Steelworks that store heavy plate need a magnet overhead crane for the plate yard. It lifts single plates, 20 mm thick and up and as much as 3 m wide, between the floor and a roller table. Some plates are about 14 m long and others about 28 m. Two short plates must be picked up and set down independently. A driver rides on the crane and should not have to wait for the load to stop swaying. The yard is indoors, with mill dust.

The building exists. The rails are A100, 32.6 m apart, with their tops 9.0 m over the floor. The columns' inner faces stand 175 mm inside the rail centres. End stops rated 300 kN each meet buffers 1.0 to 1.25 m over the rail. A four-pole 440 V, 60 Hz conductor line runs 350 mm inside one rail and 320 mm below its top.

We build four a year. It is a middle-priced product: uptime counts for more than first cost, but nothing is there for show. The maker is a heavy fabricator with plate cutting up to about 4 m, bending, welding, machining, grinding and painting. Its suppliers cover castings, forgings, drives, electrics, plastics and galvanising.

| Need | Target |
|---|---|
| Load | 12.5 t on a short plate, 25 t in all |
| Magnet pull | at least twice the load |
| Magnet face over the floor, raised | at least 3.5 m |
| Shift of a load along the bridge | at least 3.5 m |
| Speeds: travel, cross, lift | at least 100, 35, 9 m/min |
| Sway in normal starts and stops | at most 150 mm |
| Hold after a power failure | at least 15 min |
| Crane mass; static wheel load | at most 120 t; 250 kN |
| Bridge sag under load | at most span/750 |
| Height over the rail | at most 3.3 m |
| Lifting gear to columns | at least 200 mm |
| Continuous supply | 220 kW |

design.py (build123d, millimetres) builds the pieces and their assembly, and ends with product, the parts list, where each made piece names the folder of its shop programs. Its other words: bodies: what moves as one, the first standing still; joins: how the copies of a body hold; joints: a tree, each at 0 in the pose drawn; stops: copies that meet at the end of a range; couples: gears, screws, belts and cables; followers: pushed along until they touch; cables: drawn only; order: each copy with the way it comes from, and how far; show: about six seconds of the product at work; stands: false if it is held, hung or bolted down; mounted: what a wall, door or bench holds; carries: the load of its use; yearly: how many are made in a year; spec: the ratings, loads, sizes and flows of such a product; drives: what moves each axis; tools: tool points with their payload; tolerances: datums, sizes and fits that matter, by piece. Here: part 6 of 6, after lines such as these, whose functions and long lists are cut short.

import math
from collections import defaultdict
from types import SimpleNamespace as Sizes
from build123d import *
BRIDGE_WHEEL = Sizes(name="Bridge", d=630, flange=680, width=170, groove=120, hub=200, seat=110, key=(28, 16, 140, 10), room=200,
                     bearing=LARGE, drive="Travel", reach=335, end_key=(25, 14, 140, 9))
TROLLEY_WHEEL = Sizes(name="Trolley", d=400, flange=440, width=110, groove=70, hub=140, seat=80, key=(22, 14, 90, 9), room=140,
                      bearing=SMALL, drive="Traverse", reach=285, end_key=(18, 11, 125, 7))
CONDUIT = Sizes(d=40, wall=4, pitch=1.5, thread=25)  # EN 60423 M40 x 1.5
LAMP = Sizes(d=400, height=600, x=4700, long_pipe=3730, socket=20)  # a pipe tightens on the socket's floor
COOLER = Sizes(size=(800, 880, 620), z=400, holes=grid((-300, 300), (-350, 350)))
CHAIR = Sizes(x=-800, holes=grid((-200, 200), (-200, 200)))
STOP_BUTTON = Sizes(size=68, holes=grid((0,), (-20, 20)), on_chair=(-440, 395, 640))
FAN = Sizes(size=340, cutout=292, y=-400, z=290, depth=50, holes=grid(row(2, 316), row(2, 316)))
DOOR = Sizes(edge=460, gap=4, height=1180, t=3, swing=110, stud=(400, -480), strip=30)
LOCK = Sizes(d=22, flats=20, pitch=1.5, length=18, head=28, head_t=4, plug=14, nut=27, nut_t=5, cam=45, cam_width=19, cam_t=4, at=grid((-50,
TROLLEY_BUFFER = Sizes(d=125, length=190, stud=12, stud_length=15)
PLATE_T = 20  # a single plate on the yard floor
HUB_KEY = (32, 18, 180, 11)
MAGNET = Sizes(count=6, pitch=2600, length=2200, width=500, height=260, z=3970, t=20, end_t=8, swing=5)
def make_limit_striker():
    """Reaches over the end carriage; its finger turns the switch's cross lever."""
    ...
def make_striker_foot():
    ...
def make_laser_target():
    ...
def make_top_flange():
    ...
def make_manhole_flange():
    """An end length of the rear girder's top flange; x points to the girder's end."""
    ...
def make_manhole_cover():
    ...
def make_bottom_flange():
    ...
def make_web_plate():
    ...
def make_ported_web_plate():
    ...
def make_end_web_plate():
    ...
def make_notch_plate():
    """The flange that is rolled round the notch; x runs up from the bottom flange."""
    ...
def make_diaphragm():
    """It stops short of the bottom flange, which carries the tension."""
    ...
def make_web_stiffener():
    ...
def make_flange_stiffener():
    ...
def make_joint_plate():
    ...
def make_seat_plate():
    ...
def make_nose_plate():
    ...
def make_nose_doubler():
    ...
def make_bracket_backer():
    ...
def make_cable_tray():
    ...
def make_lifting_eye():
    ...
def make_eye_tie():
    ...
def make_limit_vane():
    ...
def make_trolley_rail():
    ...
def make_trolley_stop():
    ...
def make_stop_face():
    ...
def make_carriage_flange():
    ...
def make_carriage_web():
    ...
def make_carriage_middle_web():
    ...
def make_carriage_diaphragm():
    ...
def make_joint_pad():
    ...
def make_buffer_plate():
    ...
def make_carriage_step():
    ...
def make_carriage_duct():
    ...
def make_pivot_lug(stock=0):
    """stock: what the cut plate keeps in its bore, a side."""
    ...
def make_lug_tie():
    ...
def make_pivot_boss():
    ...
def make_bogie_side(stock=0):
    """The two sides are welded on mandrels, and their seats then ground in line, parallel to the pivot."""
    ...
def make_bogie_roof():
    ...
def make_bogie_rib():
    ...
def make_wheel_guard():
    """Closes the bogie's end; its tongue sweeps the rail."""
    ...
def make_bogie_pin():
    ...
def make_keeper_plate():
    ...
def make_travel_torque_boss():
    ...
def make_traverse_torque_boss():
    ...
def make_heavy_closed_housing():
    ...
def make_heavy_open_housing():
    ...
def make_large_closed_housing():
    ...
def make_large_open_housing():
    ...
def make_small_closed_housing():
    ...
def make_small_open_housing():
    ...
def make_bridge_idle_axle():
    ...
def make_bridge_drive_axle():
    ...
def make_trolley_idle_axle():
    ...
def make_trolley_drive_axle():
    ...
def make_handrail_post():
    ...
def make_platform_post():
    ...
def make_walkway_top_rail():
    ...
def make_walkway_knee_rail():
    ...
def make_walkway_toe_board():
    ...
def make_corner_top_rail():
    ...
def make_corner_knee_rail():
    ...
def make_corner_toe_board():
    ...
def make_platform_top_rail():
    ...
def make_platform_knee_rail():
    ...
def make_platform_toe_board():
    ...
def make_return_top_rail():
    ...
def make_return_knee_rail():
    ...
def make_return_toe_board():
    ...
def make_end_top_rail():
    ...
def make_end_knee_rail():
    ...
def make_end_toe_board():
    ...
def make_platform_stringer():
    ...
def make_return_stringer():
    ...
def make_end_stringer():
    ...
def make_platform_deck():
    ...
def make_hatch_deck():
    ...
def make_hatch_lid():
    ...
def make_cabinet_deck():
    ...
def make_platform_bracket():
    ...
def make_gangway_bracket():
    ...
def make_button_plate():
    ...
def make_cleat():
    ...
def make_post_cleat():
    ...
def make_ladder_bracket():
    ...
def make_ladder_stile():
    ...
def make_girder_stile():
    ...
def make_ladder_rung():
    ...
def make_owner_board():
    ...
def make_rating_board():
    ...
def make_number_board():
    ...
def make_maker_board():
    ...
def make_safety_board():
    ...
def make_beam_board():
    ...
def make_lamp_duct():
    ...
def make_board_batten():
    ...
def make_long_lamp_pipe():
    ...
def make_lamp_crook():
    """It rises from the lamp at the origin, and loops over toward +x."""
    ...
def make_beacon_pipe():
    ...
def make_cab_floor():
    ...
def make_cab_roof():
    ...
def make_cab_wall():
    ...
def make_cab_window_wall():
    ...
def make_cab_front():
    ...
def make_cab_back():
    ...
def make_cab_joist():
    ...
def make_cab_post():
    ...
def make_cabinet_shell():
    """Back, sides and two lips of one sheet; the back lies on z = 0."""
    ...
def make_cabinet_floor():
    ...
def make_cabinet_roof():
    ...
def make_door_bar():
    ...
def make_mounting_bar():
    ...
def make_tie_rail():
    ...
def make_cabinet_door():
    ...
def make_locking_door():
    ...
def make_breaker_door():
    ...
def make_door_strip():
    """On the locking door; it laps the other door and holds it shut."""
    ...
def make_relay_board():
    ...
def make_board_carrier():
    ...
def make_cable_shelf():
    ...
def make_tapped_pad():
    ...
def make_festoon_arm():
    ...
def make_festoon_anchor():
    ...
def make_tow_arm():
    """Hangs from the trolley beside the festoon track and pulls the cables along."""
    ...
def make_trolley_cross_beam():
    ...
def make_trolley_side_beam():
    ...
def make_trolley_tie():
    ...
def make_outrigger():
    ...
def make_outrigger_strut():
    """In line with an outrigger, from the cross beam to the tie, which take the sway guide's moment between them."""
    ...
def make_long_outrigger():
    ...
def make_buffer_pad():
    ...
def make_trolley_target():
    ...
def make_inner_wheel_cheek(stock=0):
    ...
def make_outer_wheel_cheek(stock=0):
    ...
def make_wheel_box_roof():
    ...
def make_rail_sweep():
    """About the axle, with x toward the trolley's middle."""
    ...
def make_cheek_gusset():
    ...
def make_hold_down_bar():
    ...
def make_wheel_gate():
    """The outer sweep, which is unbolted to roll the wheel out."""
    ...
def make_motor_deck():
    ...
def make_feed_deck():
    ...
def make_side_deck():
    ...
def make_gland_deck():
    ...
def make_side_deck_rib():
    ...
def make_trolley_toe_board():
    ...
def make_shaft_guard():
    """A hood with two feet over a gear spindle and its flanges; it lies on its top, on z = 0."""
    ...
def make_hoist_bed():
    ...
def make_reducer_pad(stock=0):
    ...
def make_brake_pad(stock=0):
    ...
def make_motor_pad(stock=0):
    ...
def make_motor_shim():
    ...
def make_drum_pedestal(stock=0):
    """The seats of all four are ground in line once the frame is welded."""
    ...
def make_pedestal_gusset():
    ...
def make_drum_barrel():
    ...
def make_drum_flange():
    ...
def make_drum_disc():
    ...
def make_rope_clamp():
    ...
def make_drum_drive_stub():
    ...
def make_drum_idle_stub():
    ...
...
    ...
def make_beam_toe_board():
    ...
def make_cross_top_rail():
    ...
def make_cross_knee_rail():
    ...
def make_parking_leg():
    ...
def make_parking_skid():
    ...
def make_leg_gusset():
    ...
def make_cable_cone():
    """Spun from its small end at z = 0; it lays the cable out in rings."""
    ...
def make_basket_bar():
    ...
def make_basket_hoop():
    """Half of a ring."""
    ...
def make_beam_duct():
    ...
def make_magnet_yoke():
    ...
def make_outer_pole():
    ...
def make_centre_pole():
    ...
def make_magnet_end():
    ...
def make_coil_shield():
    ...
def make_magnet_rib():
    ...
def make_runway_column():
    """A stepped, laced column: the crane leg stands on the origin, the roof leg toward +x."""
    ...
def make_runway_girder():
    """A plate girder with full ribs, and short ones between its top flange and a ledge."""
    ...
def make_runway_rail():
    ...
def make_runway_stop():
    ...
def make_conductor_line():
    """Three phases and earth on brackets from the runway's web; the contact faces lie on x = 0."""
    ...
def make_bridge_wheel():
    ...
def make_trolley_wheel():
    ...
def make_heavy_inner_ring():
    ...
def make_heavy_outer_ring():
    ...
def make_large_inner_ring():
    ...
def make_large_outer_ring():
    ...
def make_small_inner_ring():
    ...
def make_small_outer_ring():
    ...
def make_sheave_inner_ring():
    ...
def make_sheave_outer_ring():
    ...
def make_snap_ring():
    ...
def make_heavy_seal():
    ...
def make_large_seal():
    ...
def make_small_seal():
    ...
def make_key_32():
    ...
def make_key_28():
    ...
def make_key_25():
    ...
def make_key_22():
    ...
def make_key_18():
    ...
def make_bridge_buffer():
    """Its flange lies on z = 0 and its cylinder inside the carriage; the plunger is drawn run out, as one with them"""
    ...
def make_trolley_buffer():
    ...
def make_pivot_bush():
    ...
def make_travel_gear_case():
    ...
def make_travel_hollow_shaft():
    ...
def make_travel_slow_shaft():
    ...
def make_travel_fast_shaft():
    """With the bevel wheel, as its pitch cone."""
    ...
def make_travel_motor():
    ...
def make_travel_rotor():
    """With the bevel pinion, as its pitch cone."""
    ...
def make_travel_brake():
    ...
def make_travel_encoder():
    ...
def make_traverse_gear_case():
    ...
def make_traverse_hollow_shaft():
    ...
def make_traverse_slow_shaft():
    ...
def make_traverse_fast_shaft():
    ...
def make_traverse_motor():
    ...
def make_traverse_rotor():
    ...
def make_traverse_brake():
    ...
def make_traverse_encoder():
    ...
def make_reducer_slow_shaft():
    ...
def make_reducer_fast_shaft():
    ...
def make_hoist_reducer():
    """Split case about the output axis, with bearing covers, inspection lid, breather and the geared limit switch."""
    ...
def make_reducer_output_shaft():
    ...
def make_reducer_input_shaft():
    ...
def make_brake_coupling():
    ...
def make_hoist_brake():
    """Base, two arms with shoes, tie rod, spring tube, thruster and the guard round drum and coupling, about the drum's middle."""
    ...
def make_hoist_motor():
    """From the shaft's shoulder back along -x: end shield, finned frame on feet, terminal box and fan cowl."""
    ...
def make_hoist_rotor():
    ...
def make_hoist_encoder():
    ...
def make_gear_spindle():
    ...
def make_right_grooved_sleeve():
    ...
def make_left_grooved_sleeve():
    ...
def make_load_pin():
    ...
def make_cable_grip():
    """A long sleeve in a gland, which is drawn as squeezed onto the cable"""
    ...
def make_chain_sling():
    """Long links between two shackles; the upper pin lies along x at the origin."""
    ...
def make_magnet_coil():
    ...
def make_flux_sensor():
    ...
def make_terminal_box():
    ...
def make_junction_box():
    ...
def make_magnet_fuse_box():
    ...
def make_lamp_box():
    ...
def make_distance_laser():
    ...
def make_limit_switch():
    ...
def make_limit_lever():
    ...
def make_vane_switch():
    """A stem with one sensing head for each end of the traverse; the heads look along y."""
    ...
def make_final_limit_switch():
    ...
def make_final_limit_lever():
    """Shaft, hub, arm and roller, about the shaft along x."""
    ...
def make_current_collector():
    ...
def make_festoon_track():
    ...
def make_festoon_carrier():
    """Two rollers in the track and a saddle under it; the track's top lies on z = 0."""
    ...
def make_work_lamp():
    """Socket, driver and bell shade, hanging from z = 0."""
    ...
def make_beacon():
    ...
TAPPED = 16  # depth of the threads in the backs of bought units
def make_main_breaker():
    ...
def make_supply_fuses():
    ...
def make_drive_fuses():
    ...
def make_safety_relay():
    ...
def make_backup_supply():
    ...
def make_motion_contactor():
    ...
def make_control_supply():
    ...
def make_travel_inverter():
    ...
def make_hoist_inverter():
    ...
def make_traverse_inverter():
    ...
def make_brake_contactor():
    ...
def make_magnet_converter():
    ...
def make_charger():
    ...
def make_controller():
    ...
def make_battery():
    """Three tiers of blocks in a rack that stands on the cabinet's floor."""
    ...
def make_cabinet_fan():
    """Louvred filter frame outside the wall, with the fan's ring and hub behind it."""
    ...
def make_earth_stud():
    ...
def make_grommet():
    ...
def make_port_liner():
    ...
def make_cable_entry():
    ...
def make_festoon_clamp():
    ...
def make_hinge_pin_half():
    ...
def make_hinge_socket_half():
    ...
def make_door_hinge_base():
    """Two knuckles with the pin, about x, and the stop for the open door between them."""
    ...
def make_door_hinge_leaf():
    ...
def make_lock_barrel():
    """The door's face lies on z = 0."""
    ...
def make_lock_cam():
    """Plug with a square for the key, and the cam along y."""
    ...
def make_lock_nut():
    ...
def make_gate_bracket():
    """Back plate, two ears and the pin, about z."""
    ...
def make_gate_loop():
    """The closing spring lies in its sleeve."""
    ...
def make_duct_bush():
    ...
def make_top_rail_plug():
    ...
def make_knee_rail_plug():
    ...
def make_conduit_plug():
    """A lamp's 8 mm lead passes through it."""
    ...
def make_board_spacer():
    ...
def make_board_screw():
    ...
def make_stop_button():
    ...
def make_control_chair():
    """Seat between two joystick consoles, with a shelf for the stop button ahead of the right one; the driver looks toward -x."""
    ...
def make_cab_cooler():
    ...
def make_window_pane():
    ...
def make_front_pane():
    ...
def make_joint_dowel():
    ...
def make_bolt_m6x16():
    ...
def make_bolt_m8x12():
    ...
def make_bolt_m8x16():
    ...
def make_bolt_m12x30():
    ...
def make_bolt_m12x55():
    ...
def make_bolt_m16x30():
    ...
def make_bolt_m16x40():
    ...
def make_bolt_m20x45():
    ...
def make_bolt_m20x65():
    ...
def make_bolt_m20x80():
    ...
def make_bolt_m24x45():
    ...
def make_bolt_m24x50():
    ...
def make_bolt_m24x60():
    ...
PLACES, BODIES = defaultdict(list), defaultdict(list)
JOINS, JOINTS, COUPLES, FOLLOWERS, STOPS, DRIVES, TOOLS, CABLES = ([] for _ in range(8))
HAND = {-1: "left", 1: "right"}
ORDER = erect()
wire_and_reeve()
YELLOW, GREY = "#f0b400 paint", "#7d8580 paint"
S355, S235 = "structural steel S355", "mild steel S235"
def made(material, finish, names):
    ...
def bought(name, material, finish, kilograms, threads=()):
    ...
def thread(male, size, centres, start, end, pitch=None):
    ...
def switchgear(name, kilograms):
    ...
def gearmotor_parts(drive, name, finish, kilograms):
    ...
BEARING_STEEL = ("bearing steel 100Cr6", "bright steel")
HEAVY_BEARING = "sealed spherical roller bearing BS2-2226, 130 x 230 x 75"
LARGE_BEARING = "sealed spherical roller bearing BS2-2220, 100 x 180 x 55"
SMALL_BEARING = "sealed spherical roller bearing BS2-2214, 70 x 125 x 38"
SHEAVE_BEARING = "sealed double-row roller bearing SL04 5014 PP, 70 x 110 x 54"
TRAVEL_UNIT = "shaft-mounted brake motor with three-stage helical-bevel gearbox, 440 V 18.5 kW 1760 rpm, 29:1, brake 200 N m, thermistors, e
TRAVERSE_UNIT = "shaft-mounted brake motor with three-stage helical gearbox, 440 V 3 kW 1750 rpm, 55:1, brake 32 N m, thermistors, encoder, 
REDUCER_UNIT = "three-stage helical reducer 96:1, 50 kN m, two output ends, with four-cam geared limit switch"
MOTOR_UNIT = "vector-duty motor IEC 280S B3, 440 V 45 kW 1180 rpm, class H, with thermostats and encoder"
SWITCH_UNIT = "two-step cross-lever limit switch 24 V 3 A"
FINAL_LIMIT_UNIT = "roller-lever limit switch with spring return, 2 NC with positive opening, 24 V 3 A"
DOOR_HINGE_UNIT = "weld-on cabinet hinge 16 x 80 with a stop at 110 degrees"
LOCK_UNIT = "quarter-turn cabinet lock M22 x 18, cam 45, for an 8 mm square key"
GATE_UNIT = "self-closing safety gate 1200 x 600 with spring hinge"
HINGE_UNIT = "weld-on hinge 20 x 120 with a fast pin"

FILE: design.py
PIECES = {
    **made(S355, YELLOW, "Top flange, Bottom flange, Web plate, Ported web plate, End web plate, Notch plate, Diaphragm, Web stiffener, Joint plate, Seat plate, "
           "Nose plate, Nose doubler, Bracket backer, Lifting eye, Trolley stop, Stop face, Carriage flange, Carriage web, Carriage diaphragm, Joint pad, Buffer plate, Carriage step, Pivot lug, "
           "Bogie side, Bogie roof, Bogie rib, Wheel guard, Keeper plate, Travel torque boss, Traverse torque boss, "
           "Heavy closed housing, Heavy open housing, Large closed housing, Large open housing, Small closed housing, Small open housing, "
           "Trolley cross beam, Trolley side beam, Trolley tie, Outrigger, Inner wheel cheek, Outer wheel cheek, Wheel box roof, Rail sweep, Wheel gate, Motor deck, Feed deck, "
           "Hoist bed, Reducer pad, Brake pad, Motor pad, Drum pedestal, Equaliser cheek, Guide sleeve, Sleeve collar, Sleeve rib, Sleeve flange, Stop tube, Post cap, Post foot, Post clevis, "
           "Bush retainer, Disc retainer, Post lug, Beam flange, Beam web, Beam diaphragm, Beam end plate, Chain lug, Block cheek, Rope guard, Parking leg, Parking skid, Leg gusset, "
           "Manhole flange, Flange stiffener, Eye tie, Lug tie, Pivot boss, Long outrigger, Buffer pad, Cheek gusset, Hold-down bar, Slotted post lug, "
           "Carriage middle web, Beam end web, Pedestal gusset, Outrigger strut"),
    **made(S235, YELLOW, "Handrail post, Walkway top rail, Walkway knee rail, Walkway toe board, Corner top rail, Corner knee rail, Corner toe board, "
           "Platform top rail, Platform knee rail, Platform toe board, Return top rail, Return knee rail, Platform deck, Hatch deck, Cabinet deck, Platform bracket, "
           "Cleat, Ladder stile, Ladder rung, Board batten, Carriage duct, Cab floor, Cab roof, Cab wall, Cab window wall, Cab front, Cab back, Cab post, Cable shelf, "
           "Tapped pad, Festoon arm, Festoon anchor, Tow arm, Beam deck, Deck trough, Trough end, Beam top rail, Beam knee rail, Beam toe board, "
           "Cross top rail, Cross knee rail, Return toe board, Hatch lid, Ladder bracket, Cab joist, Cable tray, Deck rib, Lamp duct, Platform post, Platform stringer, Return stringer, "
           "End stringer, End top rail, End knee rail, End toe board, Gangway bracket, Button plate, Manhole cover, Girder stile, Limit vane, Side deck, Gland deck, Side deck rib, "
           "Post cleat, Trolley toe board, Basket hoop, Basket bar"),
    **made(S355, "bright steel", "Guide post"),
    **{name: {**piece, "threads": thread(True, CONDUIT.d, [(0, 0)], 0, CONDUIT.thread, CONDUIT.pitch)}
       for name, piece in made(S235, "light grey paint", "Long lamp pipe, Lamp crook, Beacon pipe").items()},
    **made("steel DC01", "white paint", "Owner board, Rating board, Number board, Maker board, Safety board, Beam board"),
    **made("steel DC01", YELLOW, "Cable cone, Shaft guard"),
    **made("steel DC01", "light grey paint", "Cabinet shell, Cabinet roof, Cabinet door, Locking door, Breaker door, Door strip"),
    **made(S235, GREY, "Limit striker, Striker foot"),
    **made(S235, "white paint", "Laser target, Trolley target"),
    **made(S235, "light grey paint", "Cabinet floor, Door bar, Mounting bar, Tie rail, Board carrier, Beam duct, Magnet yoke, Outer pole, Centre pole, Magnet end, Magnet rib"),
    **made(S355, "dark grey paint", "Trolley rail, Drum barrel, Drum flange, Drum disc, Drum drive stub, Drum idle stub, Rope clamp"),
    **made("stainless steel 304", "stainless steel", "Coil shield, Motor shim"),
    **made("alloy steel 42CrMo4", "bright steel", "Bridge idle axle, Bridge drive axle, Trolley idle axle, Trolley drive axle, Bogie pin, Post pin, Block axle"),
    **made("alloy steel 42CrMo4", "blackened steel", "Sheave, Coupling hub"),
    **made("acetal (POM)", "white plastic", "Guide bush, Slide disc"),
    **made("FR4", "green plastic", "Relay board"),
    "Runway column": bought("stepped building column, H 800 x 350 laced to H 860 x 600, with base and cap", S355, GREY, 7490),
    "Runway girder": bought("welded runway beam H 1700 x 500 x 12 x 22, 12.5 m", S355, GREY, 5220),
    "Runway rail": bought("crane rail A100 DIN 536, 12.5 m", S355, "dark steel", 929),
    "Runway stop": bought("crane rail end stop for A100, 300 kN", S355, GREY, 265),
    "Conductor line": bought("shrouded conductor line, 4 poles 440 V 500 A, 12.5 m, on steel brackets", S235, GREY, 98),
    "Current collector": bought("sprung current collector, 4 poles 440 V 500 A", S235, "dark grey paint", 9),
    "Bridge wheel": bought("forged crane wheel 630 x 120, rim hardened", "alloy steel 42CrMo4", "dark steel", 245),
    "Trolley wheel": bought("forged crane wheel 400 x 70, rim hardened", "steel C45", "dark steel", 76),
    "Heavy inner ring": bought(HEAVY_BEARING, *BEARING_STEEL, 6.8),
    "Heavy outer ring": bought(HEAVY_BEARING, *BEARING_STEEL, 4.7),
    "Large inner ring": bought(LARGE_BEARING, *BEARING_STEEL, 3.2),
    "Large outer ring": bought(LARGE_BEARING, *BEARING_STEEL, 2.3),
    "Small inner ring": bought(SMALL_BEARING, *BEARING_STEEL, 1.05),
    "Small outer ring": bought(SMALL_BEARING, *BEARING_STEEL, 0.75),
    "Sheave inner ring": bought(SHEAVE_BEARING, *BEARING_STEEL, 1.1),
    "Sheave outer ring": bought(SHEAVE_BEARING, *BEARING_STEEL, 0.75),
    "Snap ring": {**bought("snap ring WRE 110", "spring steel", "blackened steel", 0.03), "flexible": True},
    "Heavy seal": bought("rotary shaft seal 120 x 150 x 12, type A, NBR", "rubber NBR", "black rubber", 0.1),
    "Large seal": bought("rotary shaft seal 90 x 110 x 12, type A, NBR", "rubber NBR", "black rubber", 0.05),
    "Small seal": bought("rotary shaft seal 60 x 80 x 8, type A, NBR", "rubber NBR", "black rubber", 0.025),
    **{f"Key {w}": bought(f"parallel key DIN6885 A {w} x {h} x {length}", "steel C45", "bright steel", 7.5e-6 * w * h * length)
       for w, h, length, _ in (HUB_KEY, BRIDGE_WHEEL.key, BRIDGE_WHEEL.end_key, TROLLEY_WHEEL.key, TROLLEY_WHEEL.end_key)},
    "Joint dowel": bought("hardened oversize dowel pin 25 s6 x 45 with air flat and drawing thread, form DIN 7979", *BEARING_STEEL, 0.17),
    "Bridge buffer": bought("hydraulic crane buffer with front flange, stroke 300, 300 kN, 75 kJ", "steel C45", "dark grey paint", 70),
    "Pivot bush": bought("graphite-plugged bronze bush 100 x 120 x 80", "phosphor bronze", "bronze", 2.2),
    "Trolley buffer": bought("cellular crane buffer 125 x 190, 4 kJ, with M12 stud", "TPU", "black rubber", 1.6, thread(True, TROLLEY_BUFFER.stud, [(0, 0)], 0, -TROLLEY_BUFFER.stud_length)),
    **gearmotor_parts("Travel", TRAVEL_UNIT, YELLOW, (120, 42, 15, 7, 125, 55, 18, 1)),
    **gearmotor_parts("Traverse", TRAVERSE_UNIT, "dark grey paint", (28, 11, 4, 1.5, 22, 10, 5, 0.5)),
    "Hoist reducer": bought(REDUCER_UNIT, "cast iron", YELLOW, 700),
    **{f"Reducer {shaft} shaft": bought(REDUCER_UNIT, "case-hardening steel 16MnCr5", "bright steel", kilograms)
       for shaft, kilograms in (("output", 460), ("slow", 210), ("fast", 95), ("input", 14))},
    "Hoist motor": bought(MOTOR_UNIT, "cast iron", "grey paint", 370),
    "Hoist rotor": bought(MOTOR_UNIT, "steel C45", "bright steel", 190),
    "Hoist encoder": bought(MOTOR_UNIT, "aluminium 6061-T6", "black paint", 2),
    "Brake coupling": bought("flexible coupling with 315 mm brake drum, bores 55 and 75", "ductile iron", "dark steel", 55),
    "Hoist brake": bought("spring-applied drum brake DIN 15435, 315 mm, 940 N m, with guard, thruster 440 V 330 W", S355, "dark grey paint", 90),
    "Gear spindle": bought("floating-shaft gear coupling, 32 kN m, 1335 between flanges", "alloy steel 42CrMo4", "dark grey paint", 170),
    **{f"{hand} grooved sleeve": bought(f"weld-on grooved drum sleeve 500 x 180 for 16 mm rope, DIN 15061, {hand.lower()}-hand", S355, "bright steel", 21) for hand in ("Right", "Left")},
    "Load pin": bought("load-measuring pin 70 mm, 100 kN, 24 V 4-20 mA", "stainless steel 420", "stainless steel", 3.7),
    "Cable grip": bought("flanged cable gland with strain relief for a 36 mm hanging cable", S235, "zinc steel", 6.5),
    "Chain sling": bought("grade 80 long-link chain sling 19 x 100 with two shackles, 10 t", "alloy steel 42CrMo4", "zinc steel", 9.3),
    "Magnet coil": bought("potted aluminium strip coil, class H, 220 V DC 3200 W", "aluminium 1050-H14", "brown plastic", 210),
    "Terminal box": bought("magnet terminal box 220 V 20 A with discharge resistor and plug", S235, "light grey paint", 5),
    "Flux sensor": bought("potted flux search coil for an 1800 x 40 pole", "phenolic laminate", "brown plastic", 2.5),
    "Magnet fuse box": bought("fuse box IP66 with glands, 250 V DC 100 A, six two-pole ways of 20 A with alarm contact", "steel DC01", "light grey paint", 16),
    "Junction box": bought("junction box IP66 with terminals and glands, 500 V 125 A", "steel DC01", "light grey paint", 14),
    "Lamp box": bought("lighting junction box IP66 with fuse, terminals and glands, 250 V 10 A", "steel DC01", "light grey paint", 7),
    "Distance laser": bought("laser distance sensor 24 V 5 W, 200 m, on its stand", "aluminium 6061-T6", "light grey paint", 4),
    "Limit switch": bought(SWITCH_UNIT, "aluminium 6061-T6", YELLOW, 1.3),
    "Limit lever": bought(SWITCH_UNIT, "aluminium 6061-T6", "aluminium", 0.2),
    "Final limit switch": bought(FINAL_LIMIT_UNIT, "aluminium 6061-T6", YELLOW, 2.5),
    "Final limit lever": bought(FINAL_LIMIT_UNIT, "aluminium 6061-T6", "aluminium", 0.2),
    "Vane switch": bought("twin inductive limit switch 24 V 0.2 A, range 25 mm, on its stand", "aluminium 6061-T6", "light grey paint", 1.6),
    "Festoon track": bought("festoon C-track 50 x 50 x 4, 5.6 m", S235, "grey paint", 30),
    "Festoon carrier": bought("festoon cable trolley with 200 mm saddle", S235, "zinc steel", 2.5),
    "Work lamp": bought("high-bay LED lamp 220 V 200 W, M40 socket", "aluminium A380", "light grey paint", 8, thread(False, CONDUIT.d, [(0, 0)], 0, -LAMP.socket, CONDUIT.pitch)),
    "Beacon": bought("warning beacon with horn 24 V 20 W, M40 socket", "PC", "#e8b8a8 plastic", 1.5, thread(False, CONDUIT.d, [(0, 0)], 0, LAMP.socket, CONDUIT.pitch)),
    "Main breaker": switchgear("moulded-case circuit breaker and main switch with lockable door handle, 3 poles 440 V 500 A", 7),
    "Supply fuses": switchgear("fuse board 440 V with three-pole ways of 2 x 100 A, 16 A and 10 A", 7),
    "Drive fuses": switchgear("fuse board 440 V with three-pole ways of 200 A, 2 x 125 A, 2 x 20 A and 3 x 10 A", 14),
    "Motion contactor": switchgear("contactor, 3 poles 440 V 400 A, with mirror contact and a line-fed electronic coil with a 24 V 20 mA safety input", 9),
    "Safety relay": switchgear("modular safety relay 24 V 10 W, PL e, six two-channel inputs with cross-fault detection, monitored reset and feedback", 1.2),
    "Backup supply": switchgear("fused DC converter, 180 to 260 V to 24 V 10 A", 1.5),
    "Control supply": switchgear("fused control transformer and power supply, 440 V to 220 V 4 kVA and 24 V DC 5 A, with mains-good contact", 40),
    "Travel inverter": switchgear("regenerative inverter 440 V 90 kW 180 A with safe torque off and thermistor input", 68),
    "Hoist inverter": switchgear("regenerative inverter 440 V 55 kW 112 A with safe torque off and encoder input", 45),
    "Traverse inverter": switchgear("regenerative inverter 440 V 7.5 kW 18 A with safe torque off and thermistor input", 8),
    "Brake contactor": switchgear("fused brake contactor pair 440 V 12 A, 24 V coils", 1.2),
    "Magnet converter": switchgear("fused four-quadrant magnet converter, 440 V to 220 V DC 100 A", 42),
    "Charger": switchgear("fused battery charger 245 V DC 10 A, with battery test, battery-good contact and a changeover contactor for 200 A", 22),
    "Controller": switchgear("PLC 24 V with digital, analogue and encoder inputs", 2.5),
    "Battery": switchgear("high-rate sealed lead-acid battery rack 216 V 120 Ah, with fuses of 200 A and 4 A", 660),
    "Cabinet fan": bought("filter fan 220 V 95 W, 700 m3/h", "ABS V0", "light grey plastic", 3.5, thread(False, 6, FAN.holes, 0, TAPPED)),
    "Earth stud": bought("weld-on earth stud M12 with nut and ring terminals", S235, "zinc steel", 0.14),
    "Cable entry": bought("cable entry gland of split foam, 900 x 90", "foam", "black rubber", 0.1),  # the foam parts round each cable
    "Port liner": bought("edge grommet strip 20 x 3", "rubber EPDM", "black rubber", 0.12),
    "Festoon clamp": bought("split cable clamp insert for six cables", "rubber EPDM", "black rubber", 0.12),
    "Hinge pin half": bought(HINGE_UNIT, S235, YELLOW, 0.22),
    "Hinge socket half": bought(HINGE_UNIT, S235, YELLOW, 0.2),
    "Door hinge base": bought(DOOR_HINGE_UNIT, S235, "light grey paint", 0.25),
    "Door hinge leaf": bought(DOOR_HINGE_UNIT, S235, "light grey paint", 0.09),
    "Lock barrel": bought(LOCK_UNIT, "zinc", "chrome", 0.035, thread(True, LOCK.d, [(0, 0)], 0, -LOCK.length, LOCK.pitch)),
    "Lock nut": bought(LOCK_UNIT, S235, "zinc steel", 0.01, thread(False, LOCK.d, [(0, 0)], -DOOR.t, -DOOR.t - LOCK.nut_t, LOCK.pitch)),
    "Lock cam": bought(LOCK_UNIT, S235, "zinc steel", 0.05),
    "Gate bracket": bought(GATE_UNIT, S235, YELLOW, 4.5),
    "Gate loop": bought(GATE_UNIT, S235, YELLOW, 7),
    "Grommet": bought("cable grommet for a 40 mm hole", "rubber EPDM", "black rubber", 0.012),
    "Duct bush": bought("cable grommet for square tube 30 x 3, 10 mm cable", "rubber EPDM", "black rubber", 0.01),
    "Top rail plug": bought("ribbed plug for tube 50 x 2.5", "TPE", "yellow plastic", 0.02),
    "Knee rail plug": bought("ribbed plug for tube 28 x 2", "TPE", "yellow plastic", 0.006),
    "Conduit plug": bought("ribbed sealing plug for tube 40 x 4, with an entry for one 8 mm cable", "TPE", "light grey plastic", 0.012),
    "Board spacer": bought("spacer sleeve 6 x 3.2 x 10", "PA6", "white plastic", 0.0003),
    "Board screw": {"bought": "ISO4762 M3x16"},
    "Stop button": bought("emergency stop station 68 x 68, 40 mm head, 2 NC, 24 V 3 A", "ABS", "red plastic", 0.15, thread(False, 6, STOP_BUTTON.holes, 0, TAPPED)),
    "Control chair": bought("crane control chair with two joystick consoles, 24 V", "steel DC01", "dark grey paint", 110, thread(False, 8, CHAIR.holes, 0, TAPPED)),
    "Cab cooler": bought("cab air conditioner 220 V 1500 W", "steel DC01", "light grey paint", 95, thread(False, 8, COOLER.holes, 0, TAPPED)),
    "Window pane": bought("toughened glass 840 x 1140 x 6", "glass", "clear", 14.4),
    "Front pane": bought("toughened glass 1640 x 1740 x 6", "glass", "clear", 42.8),
    # Grade 8.8, and 10.9 at the site joints and couplings; all are torqued and set with thread locker, which isn't listed
    **{name: {"bought": "ISO4017 " + name.split()[1]} for name in PLACES if name.startswith("Bolt ")},
}
CRANE_GRAMS = 98e6
RUNWAY_GRAMS = sum(PIECES[name.rpartition("-")[0]].get("grams", 0) for name in BODIES["runway"])


def both(axis, value):
    return {f"{hand} {axis}": value for hand in HAND.values()}


if __name__ == "__main__":
    def copies(name, piece):
        return [place * piece for place in PLACES[name]]

    assembly = Compound(children=[
        *copies("Runway column", make_runway_column()),  # Runway column
        *copies("Runway girder", make_runway_girder()),  # Runway girder
        *copies("Runway rail", make_runway_rail()),  # Runway rail
        *copies("Runway stop", make_runway_stop()),  # Runway stop
        *copies("Laser target", make_laser_target()),  # Laser target
        *copies("Striker foot", make_striker_foot()),  # Striker foot
        *copies("Limit striker", make_limit_striker()),  # Limit striker
        *copies("Conductor line", make_conductor_line()),  # Conductor line
        *copies("Carriage flange", make_carriage_flange()),  # Carriage flange
        *copies("Carriage diaphragm", make_carriage_diaphragm()),  # Carriage diaphragm
        *copies("Carriage web", make_carriage_web()),  # Carriage web
        *copies("Carriage middle web", make_carriage_middle_web()),  # Carriage middle web
        *copies("Carriage duct", make_carriage_duct()),  # Carriage duct
        *copies("Joint pad", make_joint_pad()),  # Joint pad
        *copies("Lug tie", make_lug_tie()),  # Lug tie
        *copies("Pivot lug", make_pivot_lug()),  # Pivot lug
        *copies("Buffer plate", make_buffer_plate()),  # Buffer plate
        *copies("Carriage step", make_carriage_step()),  # Carriage step
        *copies("Beacon pipe", make_beacon_pipe()),  # Beacon pipe
        *copies("Beacon", make_beacon()),  # Beacon
        *copies("Distance laser", make_distance_laser()),  # Distance laser
        *copies("Bolt M8x16", make_bolt_m8x16()),  # Bolt M8x16
        *copies("Limit switch", make_limit_switch()),  # Limit switch
        *copies("Limit lever", make_limit_lever()),  # Limit lever
        *copies("Bridge buffer", make_bridge_buffer()),  # Bridge buffer
        *copies("Bolt M16x40", make_bolt_m16x40()),  # Bolt M16x40
        *copies("Bogie roof", make_bogie_roof()),  # Bogie roof
        *copies("Bogie rib", make_bogie_rib()),  # Bogie rib
        *copies("Bogie side", make_bogie_side()),  # Bogie side
        *copies("Wheel guard", make_wheel_guard()),  # Wheel guard
        *copies("Travel torque boss", make_travel_torque_boss()),  # Travel torque boss
        *copies("Pivot boss", make_pivot_boss()),  # Pivot boss
        *copies("Pivot bush", make_pivot_bush()),  # Pivot bush
        *copies("Bridge wheel", make_bridge_wheel()),  # Bridge wheel
        *copies("Bridge idle axle", make_bridge_idle_axle()),  # Bridge idle axle
        *copies("Key 28", make_key_28()),  # Key 28
        *copies("Large inner ring", make_large_inner_ring()),  # Large inner ring
        *copies("Large outer ring", make_large_outer_ring()),  # Large outer ring
        *copies("Large closed housing", make_large_closed_housing()),  # Large closed housing
        *copies("Bridge drive axle", make_bridge_drive_axle()),  # Bridge drive axle
        *copies("Large open housing", make_large_open_housing()),  # Large open housing
        *copies("Large seal", make_large_seal()),  # Large seal
        *copies("Key 25", make_key_25()),  # Key 25
        *copies("Travel hollow shaft", make_travel_hollow_shaft()),  # Travel hollow shaft
        *copies("Travel slow shaft", make_travel_slow_shaft()),  # Travel slow shaft
        *copies("Travel fast shaft", make_travel_fast_shaft()),  # Travel fast shaft
        *copies("Travel rotor", make_travel_rotor()),  # Travel rotor
        *copies("Travel motor", make_travel_motor()),  # Travel motor
        *copies("Travel brake", make_travel_brake()),  # Travel brake
        *copies("Travel encoder", make_travel_encoder()),  # Travel encoder
        *copies("Travel gear case", make_travel_gear_case()),  # Travel gear case
        *copies("Bolt M20x45", make_bolt_m20x45()),  # Bolt M20x45
        *copies("Bolt M24x60", make_bolt_m24x60()),  # Bolt M24x60
        *copies("Bogie pin", make_bogie_pin()),  # Bogie pin
        *copies("Keeper plate", make_keeper_plate()),  # Keeper plate
        *copies("Bolt M16x30", make_bolt_m16x30()),  # Bolt M16x30

        *copies("Web plate", make_web_plate()),  # Web plate
        *copies("End web plate", make_end_web_plate()),  # End web plate
        *copies("Web stiffener", make_web_stiffener()),  # Web stiffener
        *copies("Nose doubler", make_nose_doubler()),  # Nose doubler
        *copies("Bracket backer", make_bracket_backer()),  # Bracket backer
        *copies("Top flange", make_top_flange()),  # Top flange
        *copies("Flange stiffener", make_flange_stiffener()),  # Flange stiffener
        *copies("Eye tie", make_eye_tie()),  # Eye tie
        *copies("Diaphragm", make_diaphragm()),  # Diaphragm
        *copies("Bottom flange", make_bottom_flange()),  # Bottom flange
        *copies("Notch plate", make_notch_plate()),  # Notch plate
        *copies("Joint plate", make_joint_plate()),  # Joint plate
        *copies("Seat plate", make_seat_plate()),  # Seat plate
        *copies("Nose plate", make_nose_plate()),  # Nose plate
        *copies("Trolley rail", make_trolley_rail()),  # Trolley rail
        *copies("Stop face", make_stop_face()),  # Stop face
        *copies("Trolley stop", make_trolley_stop()),  # Trolley stop
        *copies("Lifting eye", make_lifting_eye()),  # Lifting eye
        *copies("Limit vane", make_limit_vane()),  # Limit vane
        *copies("Joint dowel", make_joint_dowel()),  # Joint dowel
        *copies("Bolt M24x45", make_bolt_m24x45()),  # Bolt M24x45
        *copies("Platform bracket", make_platform_bracket()),  # Platform bracket
        *copies("Platform stringer", make_platform_stringer()),  # Platform stringer
        *copies("Return stringer", make_return_stringer()),  # Return stringer
        *copies("Platform deck", make_platform_deck()),  # Platform deck
        *copies("Platform toe board", make_platform_toe_board()),  # Platform toe board
        *copies("Platform post", make_platform_post()),  # Platform post
        *copies("Platform knee rail", make_platform_knee_rail()),  # Platform knee rail
        *copies("Knee rail plug", make_knee_rail_plug()),  # Knee rail plug
        *copies("Platform top rail", make_platform_top_rail()),  # Platform top rail
        *copies("Top rail plug", make_top_rail_plug()),  # Top rail plug
        *copies("Return toe board", make_return_toe_board()),  # Return toe board
        *copies("Return knee rail", make_return_knee_rail()),  # Return knee rail
        *copies("Return top rail", make_return_top_rail()),  # Return top rail
        *copies("Ladder bracket", make_ladder_bracket()),  # Ladder bracket
        *copies("Ladder stile", make_ladder_stile()),  # Ladder stile
        *copies("Ladder rung", make_ladder_rung()),  # Ladder rung
        *copies("Post cleat", make_post_cleat()),  # Post cleat
        *copies("Corner toe board", make_corner_toe_board()),  # Corner toe board
        *copies("Handrail post", make_handrail_post()),  # Handrail post
        *copies("Corner knee rail", make_corner_knee_rail()),  # Corner knee rail
        *copies("Corner top rail", make_corner_top_rail()),  # Corner top rail
        *copies("End toe board", make_end_toe_board()),  # End toe board
        *copies("End knee rail", make_end_knee_rail()),  # End knee rail
        *copies("End top rail", make_end_top_rail()),  # End top rail
        *copies("Walkway toe board", make_walkway_toe_board()),  # Walkway toe board
        *copies("Walkway knee rail", make_walkway_knee_rail()),  # Walkway knee rail
        *copies("Walkway top rail", make_walkway_top_rail()),  # Walkway top rail
        *copies("Board batten", make_board_batten()),  # Board batten
        *copies("Owner board", make_owner_board()),  # Owner board
        *copies("Rating board", make_rating_board()),  # Rating board
        *copies("Number board", make_number_board()),  # Number board
        *copies("Maker board", make_maker_board()),  # Maker board
        *copies("Safety board", make_safety_board()),  # Safety board
        *copies("Lamp duct", make_lamp_duct()),  # Lamp duct
        *copies("Duct bush", make_duct_bush()),  # Duct bush
        *copies("Cleat", make_cleat()),  # Cleat
        *copies("Long lamp pipe", make_long_lamp_pipe()),  # Long lamp pipe
        *copies("Lamp crook", make_lamp_crook()),  # Lamp crook
        *copies("Conduit plug", make_conduit_plug()),  # Conduit plug
        *copies("Lamp box", make_lamp_box()),  # Lamp box
        *copies("Work lamp", make_work_lamp()),  # Work lamp
        *copies("Ported web plate", make_ported_web_plate()),  # Ported web plate
        *copies("Manhole flange", make_manhole_flange()),  # Manhole flange
        *copies("Cable tray", make_cable_tray()),  # Cable tray
        *copies("Girder stile", make_girder_stile()),  # Girder stile
        *copies("Gangway bracket", make_gangway_bracket()),  # Gangway bracket
        *copies("End stringer", make_end_stringer()),  # End stringer
        *copies("Hatch deck", make_hatch_deck()),  # Hatch deck
        *copies("Hatch lid", make_hatch_lid()),  # Hatch lid
        *copies("Hinge socket half", make_hinge_socket_half()),  # Hinge socket half
        *copies("Hinge pin half", make_hinge_pin_half()),  # Hinge pin half
        *copies("Cabinet deck", make_cabinet_deck()),  # Cabinet deck
        *copies("Button plate", make_button_plate()),  # Button plate
        *copies("Stop button", make_stop_button()),  # Stop button
        *copies("Bolt M6x16", make_bolt_m6x16()),  # Bolt M6x16
        *copies("Gate bracket", make_gate_bracket()),  # Gate bracket
        *copies("Gate loop", make_gate_loop()),  # Gate loop
        *copies("Cable shelf", make_cable_shelf()),  # Cable shelf
        *copies("Cab floor", make_cab_floor()),  # Cab floor
        *copies("Cab joist", make_cab_joist()),  # Cab joist
        *copies("Cab front", make_cab_front()),  # Cab front
        *copies("Cab back", make_cab_back()),  # Cab back
        *copies("Cab post", make_cab_post()),  # Cab post
        *copies("Cab window wall", make_cab_window_wall()),  # Cab window wall
        *copies("Cab wall", make_cab_wall()),  # Cab wall
        *copies("Control chair", make_control_chair()),  # Control chair
        *copies("Cab roof", make_cab_roof()),  # Cab roof
        *copies("Front pane", make_front_pane()),  # Front pane
        *copies("Window pane", make_window_pane()),  # Window pane
        *copies("Cab cooler", make_cab_cooler()),  # Cab cooler
        *copies("Tapped pad", make_tapped_pad()),  # Tapped pad
        *copies("Current collector", make_current_collector()),  # Current collector
        *copies("Earth stud", make_earth_stud()),  # Earth stud
        *copies("Festoon arm", make_festoon_arm()),  # Festoon arm
        *copies("Festoon track", make_festoon_track()),  # Festoon track
        *copies("Festoon anchor", make_festoon_anchor()),  # Festoon anchor
        *copies("Festoon clamp", make_festoon_clamp()),  # Festoon clamp
        *copies("Festoon carrier", make_festoon_carrier()),  # Festoon carrier
        *copies("Manhole cover", make_manhole_cover()),  # Manhole cover
        *copies("Port liner", make_port_liner()),  # Port liner
        *copies("Cabinet shell", make_cabinet_shell()),  # Cabinet shell
        *copies("Mounting bar", make_mounting_bar()),  # Mounting bar
        *copies("Tie rail", make_tie_rail()),  # Tie rail
        *copies("Cabinet floor", make_cabinet_floor()),  # Cabinet floor
        *copies("Cabinet roof", make_cabinet_roof()),  # Cabinet roof
        *copies("Door bar", make_door_bar()),  # Door bar
        *copies("Cabinet fan", make_cabinet_fan()),  # Cabinet fan
        *copies("Cable entry", make_cable_entry()),  # Cable entry
        *copies("Main breaker", make_main_breaker()),  # Main breaker
        *copies("Supply fuses", make_supply_fuses()),  # Supply fuses
        *copies("Control supply", make_control_supply()),  # Control supply
        *copies("Breaker door", make_breaker_door()),  # Breaker door
        *copies("Door hinge leaf", make_door_hinge_leaf()),  # Door hinge leaf
        *copies("Door hinge base", make_door_hinge_base()),  # Door hinge base
        *copies("Door strip", make_door_strip()),  # Door strip
        *copies("Lock barrel", make_lock_barrel()),  # Lock barrel
        *copies("Lock nut", make_lock_nut()),  # Lock nut
        *copies("Lock cam", make_lock_cam()),  # Lock cam
        *copies("Cabinet door", make_cabinet_door()),  # Cabinet door
        *copies("Drive fuses", make_drive_fuses()),  # Drive fuses
        *copies("Motion contactor", make_motion_contactor()),  # Motion contactor
        *copies("Locking door", make_locking_door()),  # Locking door
        *copies("Hoist inverter", make_hoist_inverter()),  # Hoist inverter
        *copies("Traverse inverter", make_traverse_inverter()),  # Traverse inverter
        *copies("Brake contactor", make_brake_contactor()),  # Brake contactor
        *copies("Travel inverter", make_travel_inverter()),  # Travel inverter
        *copies("Safety relay", make_safety_relay()),  # Safety relay
        *copies("Backup supply", make_backup_supply()),  # Backup supply
        *copies("Controller", make_controller()),  # Controller
        *copies("Board carrier", make_board_carrier()),  # Board carrier
        *copies("Board spacer", make_board_spacer()),  # Board spacer
        *copies("Relay board", make_relay_board()),  # Relay board
        *copies("Board screw", make_board_screw()),  # Board screw
        *copies("Magnet converter", make_magnet_converter()),  # Magnet converter
        *copies("Charger", make_charger()),  # Charger
        *copies("Battery", make_battery()),  # Battery
        *copies("Trolley side beam", make_trolley_side_beam()),  # Trolley side beam
        *copies("Side deck rib", make_side_deck_rib()),  # Side deck rib
        *copies("Side deck", make_side_deck()),  # Side deck
        *copies("Gland deck", make_gland_deck()),  # Gland deck
        *copies("Trolley tie", make_trolley_tie()),  # Trolley tie
        *copies("Outrigger strut", make_outrigger_strut()),  # Outrigger strut
        *copies("Trolley cross beam", make_trolley_cross_beam()),  # Trolley cross beam
        *copies("Motor deck", make_motor_deck()),  # Motor deck
        *copies("Outrigger", make_outrigger()),  # Outrigger
        *copies("Sleeve collar", make_sleeve_collar()),  # Sleeve collar
        *copies("Guide sleeve", make_guide_sleeve()),  # Guide sleeve
        *copies("Sleeve rib", make_sleeve_rib()),  # Sleeve rib
        *copies("Sleeve flange", make_sleeve_flange()),  # Sleeve flange
        *copies("Stop tube", make_stop_tube()),  # Stop tube
        *copies("Drum pedestal", make_drum_pedestal()),  # Drum pedestal
        *copies("Pedestal gusset", make_pedestal_gusset()),  # Pedestal gusset
        *copies("Equaliser cheek", make_equaliser_cheek()),  # Equaliser cheek
        *copies("Inner wheel cheek", make_inner_wheel_cheek()),  # Inner wheel cheek
        *copies("Cheek gusset", make_cheek_gusset()),  # Cheek gusset
        *copies("Wheel box roof", make_wheel_box_roof()),  # Wheel box roof
        *copies("Outer wheel cheek", make_outer_wheel_cheek()),  # Outer wheel cheek
        *copies("Rail sweep", make_rail_sweep()),  # Rail sweep
        *copies("Feed deck", make_feed_deck()),  # Feed deck
        *copies("Long outrigger", make_long_outrigger()),  # Long outrigger
        *copies("Traverse torque boss", make_traverse_torque_boss()),  # Traverse torque boss
        *copies("Hoist bed", make_hoist_bed()),  # Hoist bed
        *copies("Reducer pad", make_reducer_pad()),  # Reducer pad
        *copies("Brake pad", make_brake_pad()),  # Brake pad
        *copies("Motor pad", make_motor_pad()),  # Motor pad
        *copies("Tow arm", make_tow_arm()),  # Tow arm
        *copies("Buffer pad", make_buffer_pad()),  # Buffer pad
        *copies("Trolley target", make_trolley_target()),  # Trolley target
        *copies("Cross knee rail", make_cross_knee_rail()),  # Cross knee rail
        *copies("Cross top rail", make_cross_top_rail()),  # Cross top rail
        *copies("Trolley toe board", make_trolley_toe_board()),  # Trolley toe board
        *copies("Trolley buffer", make_trolley_buffer()),  # Trolley buffer
        *copies("Trolley wheel", make_trolley_wheel()),  # Trolley wheel
        *copies("Trolley idle axle", make_trolley_idle_axle()),  # Trolley idle axle
        *copies("Key 22", make_key_22()),  # Key 22
        *copies("Small inner ring", make_small_inner_ring()),  # Small inner ring
        *copies("Small outer ring", make_small_outer_ring()),  # Small outer ring
        *copies("Small closed housing", make_small_closed_housing()),  # Small closed housing
        *copies("Bolt M12x30", make_bolt_m12x30()),  # Bolt M12x30
        *copies("Wheel gate", make_wheel_gate()),  # Wheel gate
        *copies("Trolley drive axle", make_trolley_drive_axle()),  # Trolley drive axle
        *copies("Small open housing", make_small_open_housing()),  # Small open housing
        *copies("Small seal", make_small_seal()),  # Small seal
        *copies("Key 18", make_key_18()),  # Key 18
        *copies("Traverse hollow shaft", make_traverse_hollow_shaft()),  # Traverse hollow shaft
        *copies("Traverse slow shaft", make_traverse_slow_shaft()),  # Traverse slow shaft
        *copies("Traverse fast shaft", make_traverse_fast_shaft()),  # Traverse fast shaft
        *copies("Traverse rotor", make_traverse_rotor()),  # Traverse rotor
        *copies("Traverse motor", make_traverse_motor()),  # Traverse motor
        *copies("Traverse brake", make_traverse_brake()),  # Traverse brake
        *copies("Traverse encoder", make_traverse_encoder()),  # Traverse encoder
        *copies("Traverse gear case", make_traverse_gear_case()),  # Traverse gear case
        *copies("Reducer output shaft", make_reducer_output_shaft()),  # Reducer output shaft
        *copies("Reducer slow shaft", make_reducer_slow_shaft()),  # Reducer slow shaft
        *copies("Reducer fast shaft", make_reducer_fast_shaft()),  # Reducer fast shaft
        *copies("Reducer input shaft", make_reducer_input_shaft()),  # Reducer input shaft
        *copies("Hoist reducer", make_hoist_reducer()),  # Hoist reducer
        *copies("Hoist brake", make_hoist_brake()),  # Hoist brake
        *copies("Brake coupling", make_brake_coupling()),  # Brake coupling
        *copies("Motor shim", make_motor_shim()),  # Motor shim
        *copies("Hoist motor", make_hoist_motor()),  # Hoist motor
        *copies("Hoist rotor", make_hoist_rotor()),  # Hoist rotor
        *copies("Hoist encoder", make_hoist_encoder()),  # Hoist encoder
        *copies("Drum barrel", make_drum_barrel()),  # Drum barrel
        *copies("Left grooved sleeve", make_left_grooved_sleeve()),  # Left grooved sleeve
        *copies("Drum disc", make_drum_disc()),  # Drum disc
        *copies("Drum idle stub", make_drum_idle_stub()),  # Drum idle stub
        *copies("Drum flange", make_drum_flange()),  # Drum flange
        *copies("Right grooved sleeve", make_right_grooved_sleeve()),  # Right grooved sleeve
        *copies("Drum drive stub", make_drum_drive_stub()),  # Drum drive stub
        *copies("Rope clamp", make_rope_clamp()),  # Rope clamp
        *copies("Bolt M12x55", make_bolt_m12x55()),  # Bolt M12x55
        *copies("Heavy inner ring", make_heavy_inner_ring()),  # Heavy inner ring
        *copies("Heavy outer ring", make_heavy_outer_ring()),  # Heavy outer ring
        *copies("Heavy closed housing", make_heavy_closed_housing()),  # Heavy closed housing
        *copies("Heavy open housing", make_heavy_open_housing()),  # Heavy open housing
        *copies("Heavy seal", make_heavy_seal()),  # Heavy seal
        *copies("Key 32", make_key_32()),  # Key 32
        *copies("Coupling hub", make_coupling_hub()),  # Coupling hub
        *copies("Gear spindle", make_gear_spindle()),  # Gear spindle
        *copies("Bolt M24x50", make_bolt_m24x50()),  # Bolt M24x50
        *copies("Shaft guard", make_shaft_guard()),  # Shaft guard
        *copies("Bolt M8x12", make_bolt_m8x12()),  # Bolt M8x12
        *copies("Sheave", make_sheave()),  # Sheave
        *copies("Sheave outer ring", make_sheave_outer_ring()),  # Sheave outer ring
        *copies("Sheave inner ring", make_sheave_inner_ring()),  # Sheave inner ring
        *copies("Snap ring", make_snap_ring()),  # Snap ring
        *copies("Load pin", make_load_pin()),  # Load pin
        *copies("Guide bush", make_guide_bush()),  # Guide bush
        *copies("Bush retainer", make_bush_retainer()),  # Bush retainer
        *copies("Bolt M20x80", make_bolt_m20x80()),  # Bolt M20x80
        *copies("Guide post", make_guide_post()),  # Guide post
        *copies("Post cap", make_post_cap()),  # Post cap
        *copies("Post foot", make_post_foot()),  # Post foot
        *copies("Post clevis", make_post_clevis()),  # Post clevis
        *copies("Slide disc", make_slide_disc()),  # Slide disc
        *copies("Disc retainer", make_disc_retainer()),  # Disc retainer
        *copies("Bolt M20x65", make_bolt_m20x65()),  # Bolt M20x65
        *copies("Final limit switch", make_final_limit_switch()),  # Final limit switch
        *copies("Final limit lever", make_final_limit_lever()),  # Final limit lever
        *copies("Junction box", make_junction_box()),  # Junction box
        *copies("Cable grip", make_cable_grip()),  # Cable grip
        *copies("Vane switch", make_vane_switch()),  # Vane switch
        *copies("Hold-down bar", make_hold_down_bar()),  # Hold-down bar
        *copies("Beam flange", make_beam_flange()),  # Beam flange
        *copies("Beam diaphragm", make_beam_diaphragm()),  # Beam diaphragm
        *copies("Beam web", make_beam_web()),  # Beam web
        *copies("Beam end web", make_beam_end_web()),  # Beam end web
        *copies("Beam end plate", make_beam_end_plate()),  # Beam end plate
        *copies("Chain lug", make_chain_lug()),  # Chain lug
        *copies("Block cheek", make_block_cheek()),  # Block cheek
        *copies("Rope guard", make_rope_guard()),  # Rope guard
        *copies("Slotted post lug", make_slotted_post_lug()),  # Slotted post lug
        *copies("Parking leg", make_parking_leg()),  # Parking leg
        *copies("Leg gusset", make_leg_gusset()),  # Leg gusset
        *copies("Parking skid", make_parking_skid()),  # Parking skid
        *copies("Beam duct", make_beam_duct()),  # Beam duct
        *copies("Grommet", make_grommet()),  # Grommet
        *copies("Post lug", make_post_lug()),  # Post lug
        *copies("Beam board", make_beam_board()),  # Beam board
        *copies("Deck trough", make_deck_trough()),  # Deck trough
        *copies("Deck rib", make_deck_rib()),  # Deck rib
        *copies("Beam deck", make_beam_deck()),  # Beam deck
        *copies("Trough end", make_trough_end()),  # Trough end
        *copies("Beam toe board", make_beam_toe_board()),  # Beam toe board
        *copies("Beam knee rail", make_beam_knee_rail()),  # Beam knee rail
        *copies("Beam top rail", make_beam_top_rail()),  # Beam top rail
        *copies("Cable cone", make_cable_cone()),  # Cable cone
        *copies("Basket hoop", make_basket_hoop()),  # Basket hoop
        *copies("Basket bar", make_basket_bar()),  # Basket bar
        *copies("Block axle", make_block_axle()),  # Block axle
        *copies("Magnet fuse box", make_magnet_fuse_box()),  # Magnet fuse box
        *copies("Post pin", make_post_pin()),  # Post pin
        *copies("Magnet yoke", make_magnet_yoke()),  # Magnet yoke
        *copies("Magnet rib", make_magnet_rib()),  # Magnet rib
        *copies("Centre pole", make_centre_pole()),  # Centre pole
        *copies("Outer pole", make_outer_pole()),  # Outer pole
        *copies("Magnet end", make_magnet_end()),  # Magnet end
        *copies("Flux sensor", make_flux_sensor()),  # Flux sensor
        *copies("Magnet coil", make_magnet_coil()),  # Magnet coil
        *copies("Coil shield", make_coil_shield()),  # Coil shield
        *copies("Terminal box", make_terminal_box()),  # Terminal box
        *copies("Chain sling", make_chain_sling()),  # Chain sling
    ])

product = {
    "name": "Twin-beam magnet overhead crane, 25 t",
    "yearly": 4,
    "pieces": PIECES,
    "bodies": dict(BODIES),
    "joins": JOINS,
    "joints": JOINTS,
    "stops": STOPS,
    "couples": COUPLES,
    "followers": FOLLOWERS,
    "drives": DRIVES,
    "tools": TOOLS,
    # Supply rails
    #   440 V 60 Hz, 290 A, 420 A peak: conductor line, collector, 50 mm cable (4 x 120 mm2), main breaker 500 A set to 320 A, 42 mm to the supply fuses
    #   440 V for motion, 330 A peak: two motion contactors 400 A in series and the drive fuses (42 mm), then the five inverters and three brake contactors
    #   220 V DC, 2 x 87 A: magnet converters 100 A, from the supply fuses; the charger (10 mm) floats the 216 V 120 Ah battery at 245 V, and changes over to it for 20 minutes
    #   220 V AC, 14 A: control supply 4 kVA, to four lamps (10 mm, lamp to lamp), eight cabinet fans (7 mm, fan to fan) and the cab's cooler (10 mm)
    #   24 V DC, 3 A: control supply, to the safety relay and its outputs
    #   24 V DC without a break, 7 A: backup supply on the battery (8 mm), to controller, consoles, sensors, relay board, beacons and horns
    #   earth: fourth conductor bar, main cable, 16 mm green wires (70 mm2) to the bridge and each cabinet; 8 mm ones bond doors, trolleys and beams
    # Loads, their drivers and their cables
    #   4 travel motors (32 A, 45 A peak): travel inverter 180 A, 22 mm each; their encoders 9 mm; through the rear girder and the carriage ducts
    #   4 travel brakes (1 A): the third brake contactor, 10 mm to the inverter's terminals, then cores of the 22 mm
    #   2 hoist motors (76 A, 112 A peak): hoist inverters, 30 mm festoon, junction box, 30 mm
    #   4 traverse motors (5.5 A, 8 A peak) with encoders: traverse inverters 18 A, 20 mm festoon, junction box, 14 mm each
    #   thermistors of the travel and traverse motors: in series to the input of their inverter, on a pair in each motor's cable
    #   2 hoist brakes and 4 traverse brakes (1 A): brake contactors, called by the inverters (8 mm); 12 mm festoon, junction box, 12 mm or cores of the 14 mm
    #   12 magnets (14.5 A): magnet converters, 30 mm festoon, junction box, 36 mm basket cable, a fused way each in the beam's fuse box, 16 mm, two 6 mm leads to each coil
    #   12 flux sensors: a 5 mm pair to each magnet's terminal box, then pilot cores of the same cables to the magnet converters
    #   hoist encoders, geared limit switches, load pins, trolley lasers: controller inputs, 18 mm festoon, junction box, 8 and 9 mm
    #   travel limit switches (8 mm) and vane switches (8 mm, cores of the 20 mm festoon): limit inputs of their own inverters
    #   bridge lasers: controller, 8 mm each; joysticks: controller, 16 mm; a 7 mm bus links controller, inverters, converters and charger
    #   4 stop buttons (console, gangway, each trolley) and 2 final hoist limits: two channels each to the safety relay (8 mm; 10 mm from the chair and in the festoons);
    #   it opens both motion contactors (8 mm, with feedback), which sets every brake, takes the torque off every inverter (7 mm) and waits for the console's reset button
    #   beacons and the console's horn (8 mm): relay board, when the mains or the battery fails or the controller warns of travel; it enables a lift only while both are good
    "cables": CABLES,
    "order": ORDER,
    "show": [
        {"move": {"travel": -4500, **both("traverse", 1200)}, "seconds": 1},
        {"move": both("hoist", PLATE_T - MAGNET.z), "seconds": 1},
        {"light": True, "seconds": 0.4},
        {"move": both("hoist", -600), "seconds": 0.8},
        {"move": {"travel": 4500, **both("traverse", -1200)}, "seconds": 1.5},
        {"move": {"left hoist": -3600}, "seconds": 0.7},
        {"move": {"left hoist": 0, "right hoist": -3600}, "seconds": 0.7},
        {"move": {"travel": 0, **both("traverse", 0), **both("hoist", 0)}, "seconds": 1.2},
    ],
    "carries": [{"on": [name for body in BODIES.values() for name in body if name.startswith("Centre pole")], "newtons": 245000}],
    "stands": False,
    "mounted": [name for name in BODIES["runway"] if name.startswith("Runway column")],
    "tolerances": {"together": [["Joint pad", "Joint plate"], ["Joint pad", "Seat plate"]]},
    "spec": {"grams": CRANE_GRAMS + RUNWAY_GRAMS, "volts": 440, "watts": 220000},
}
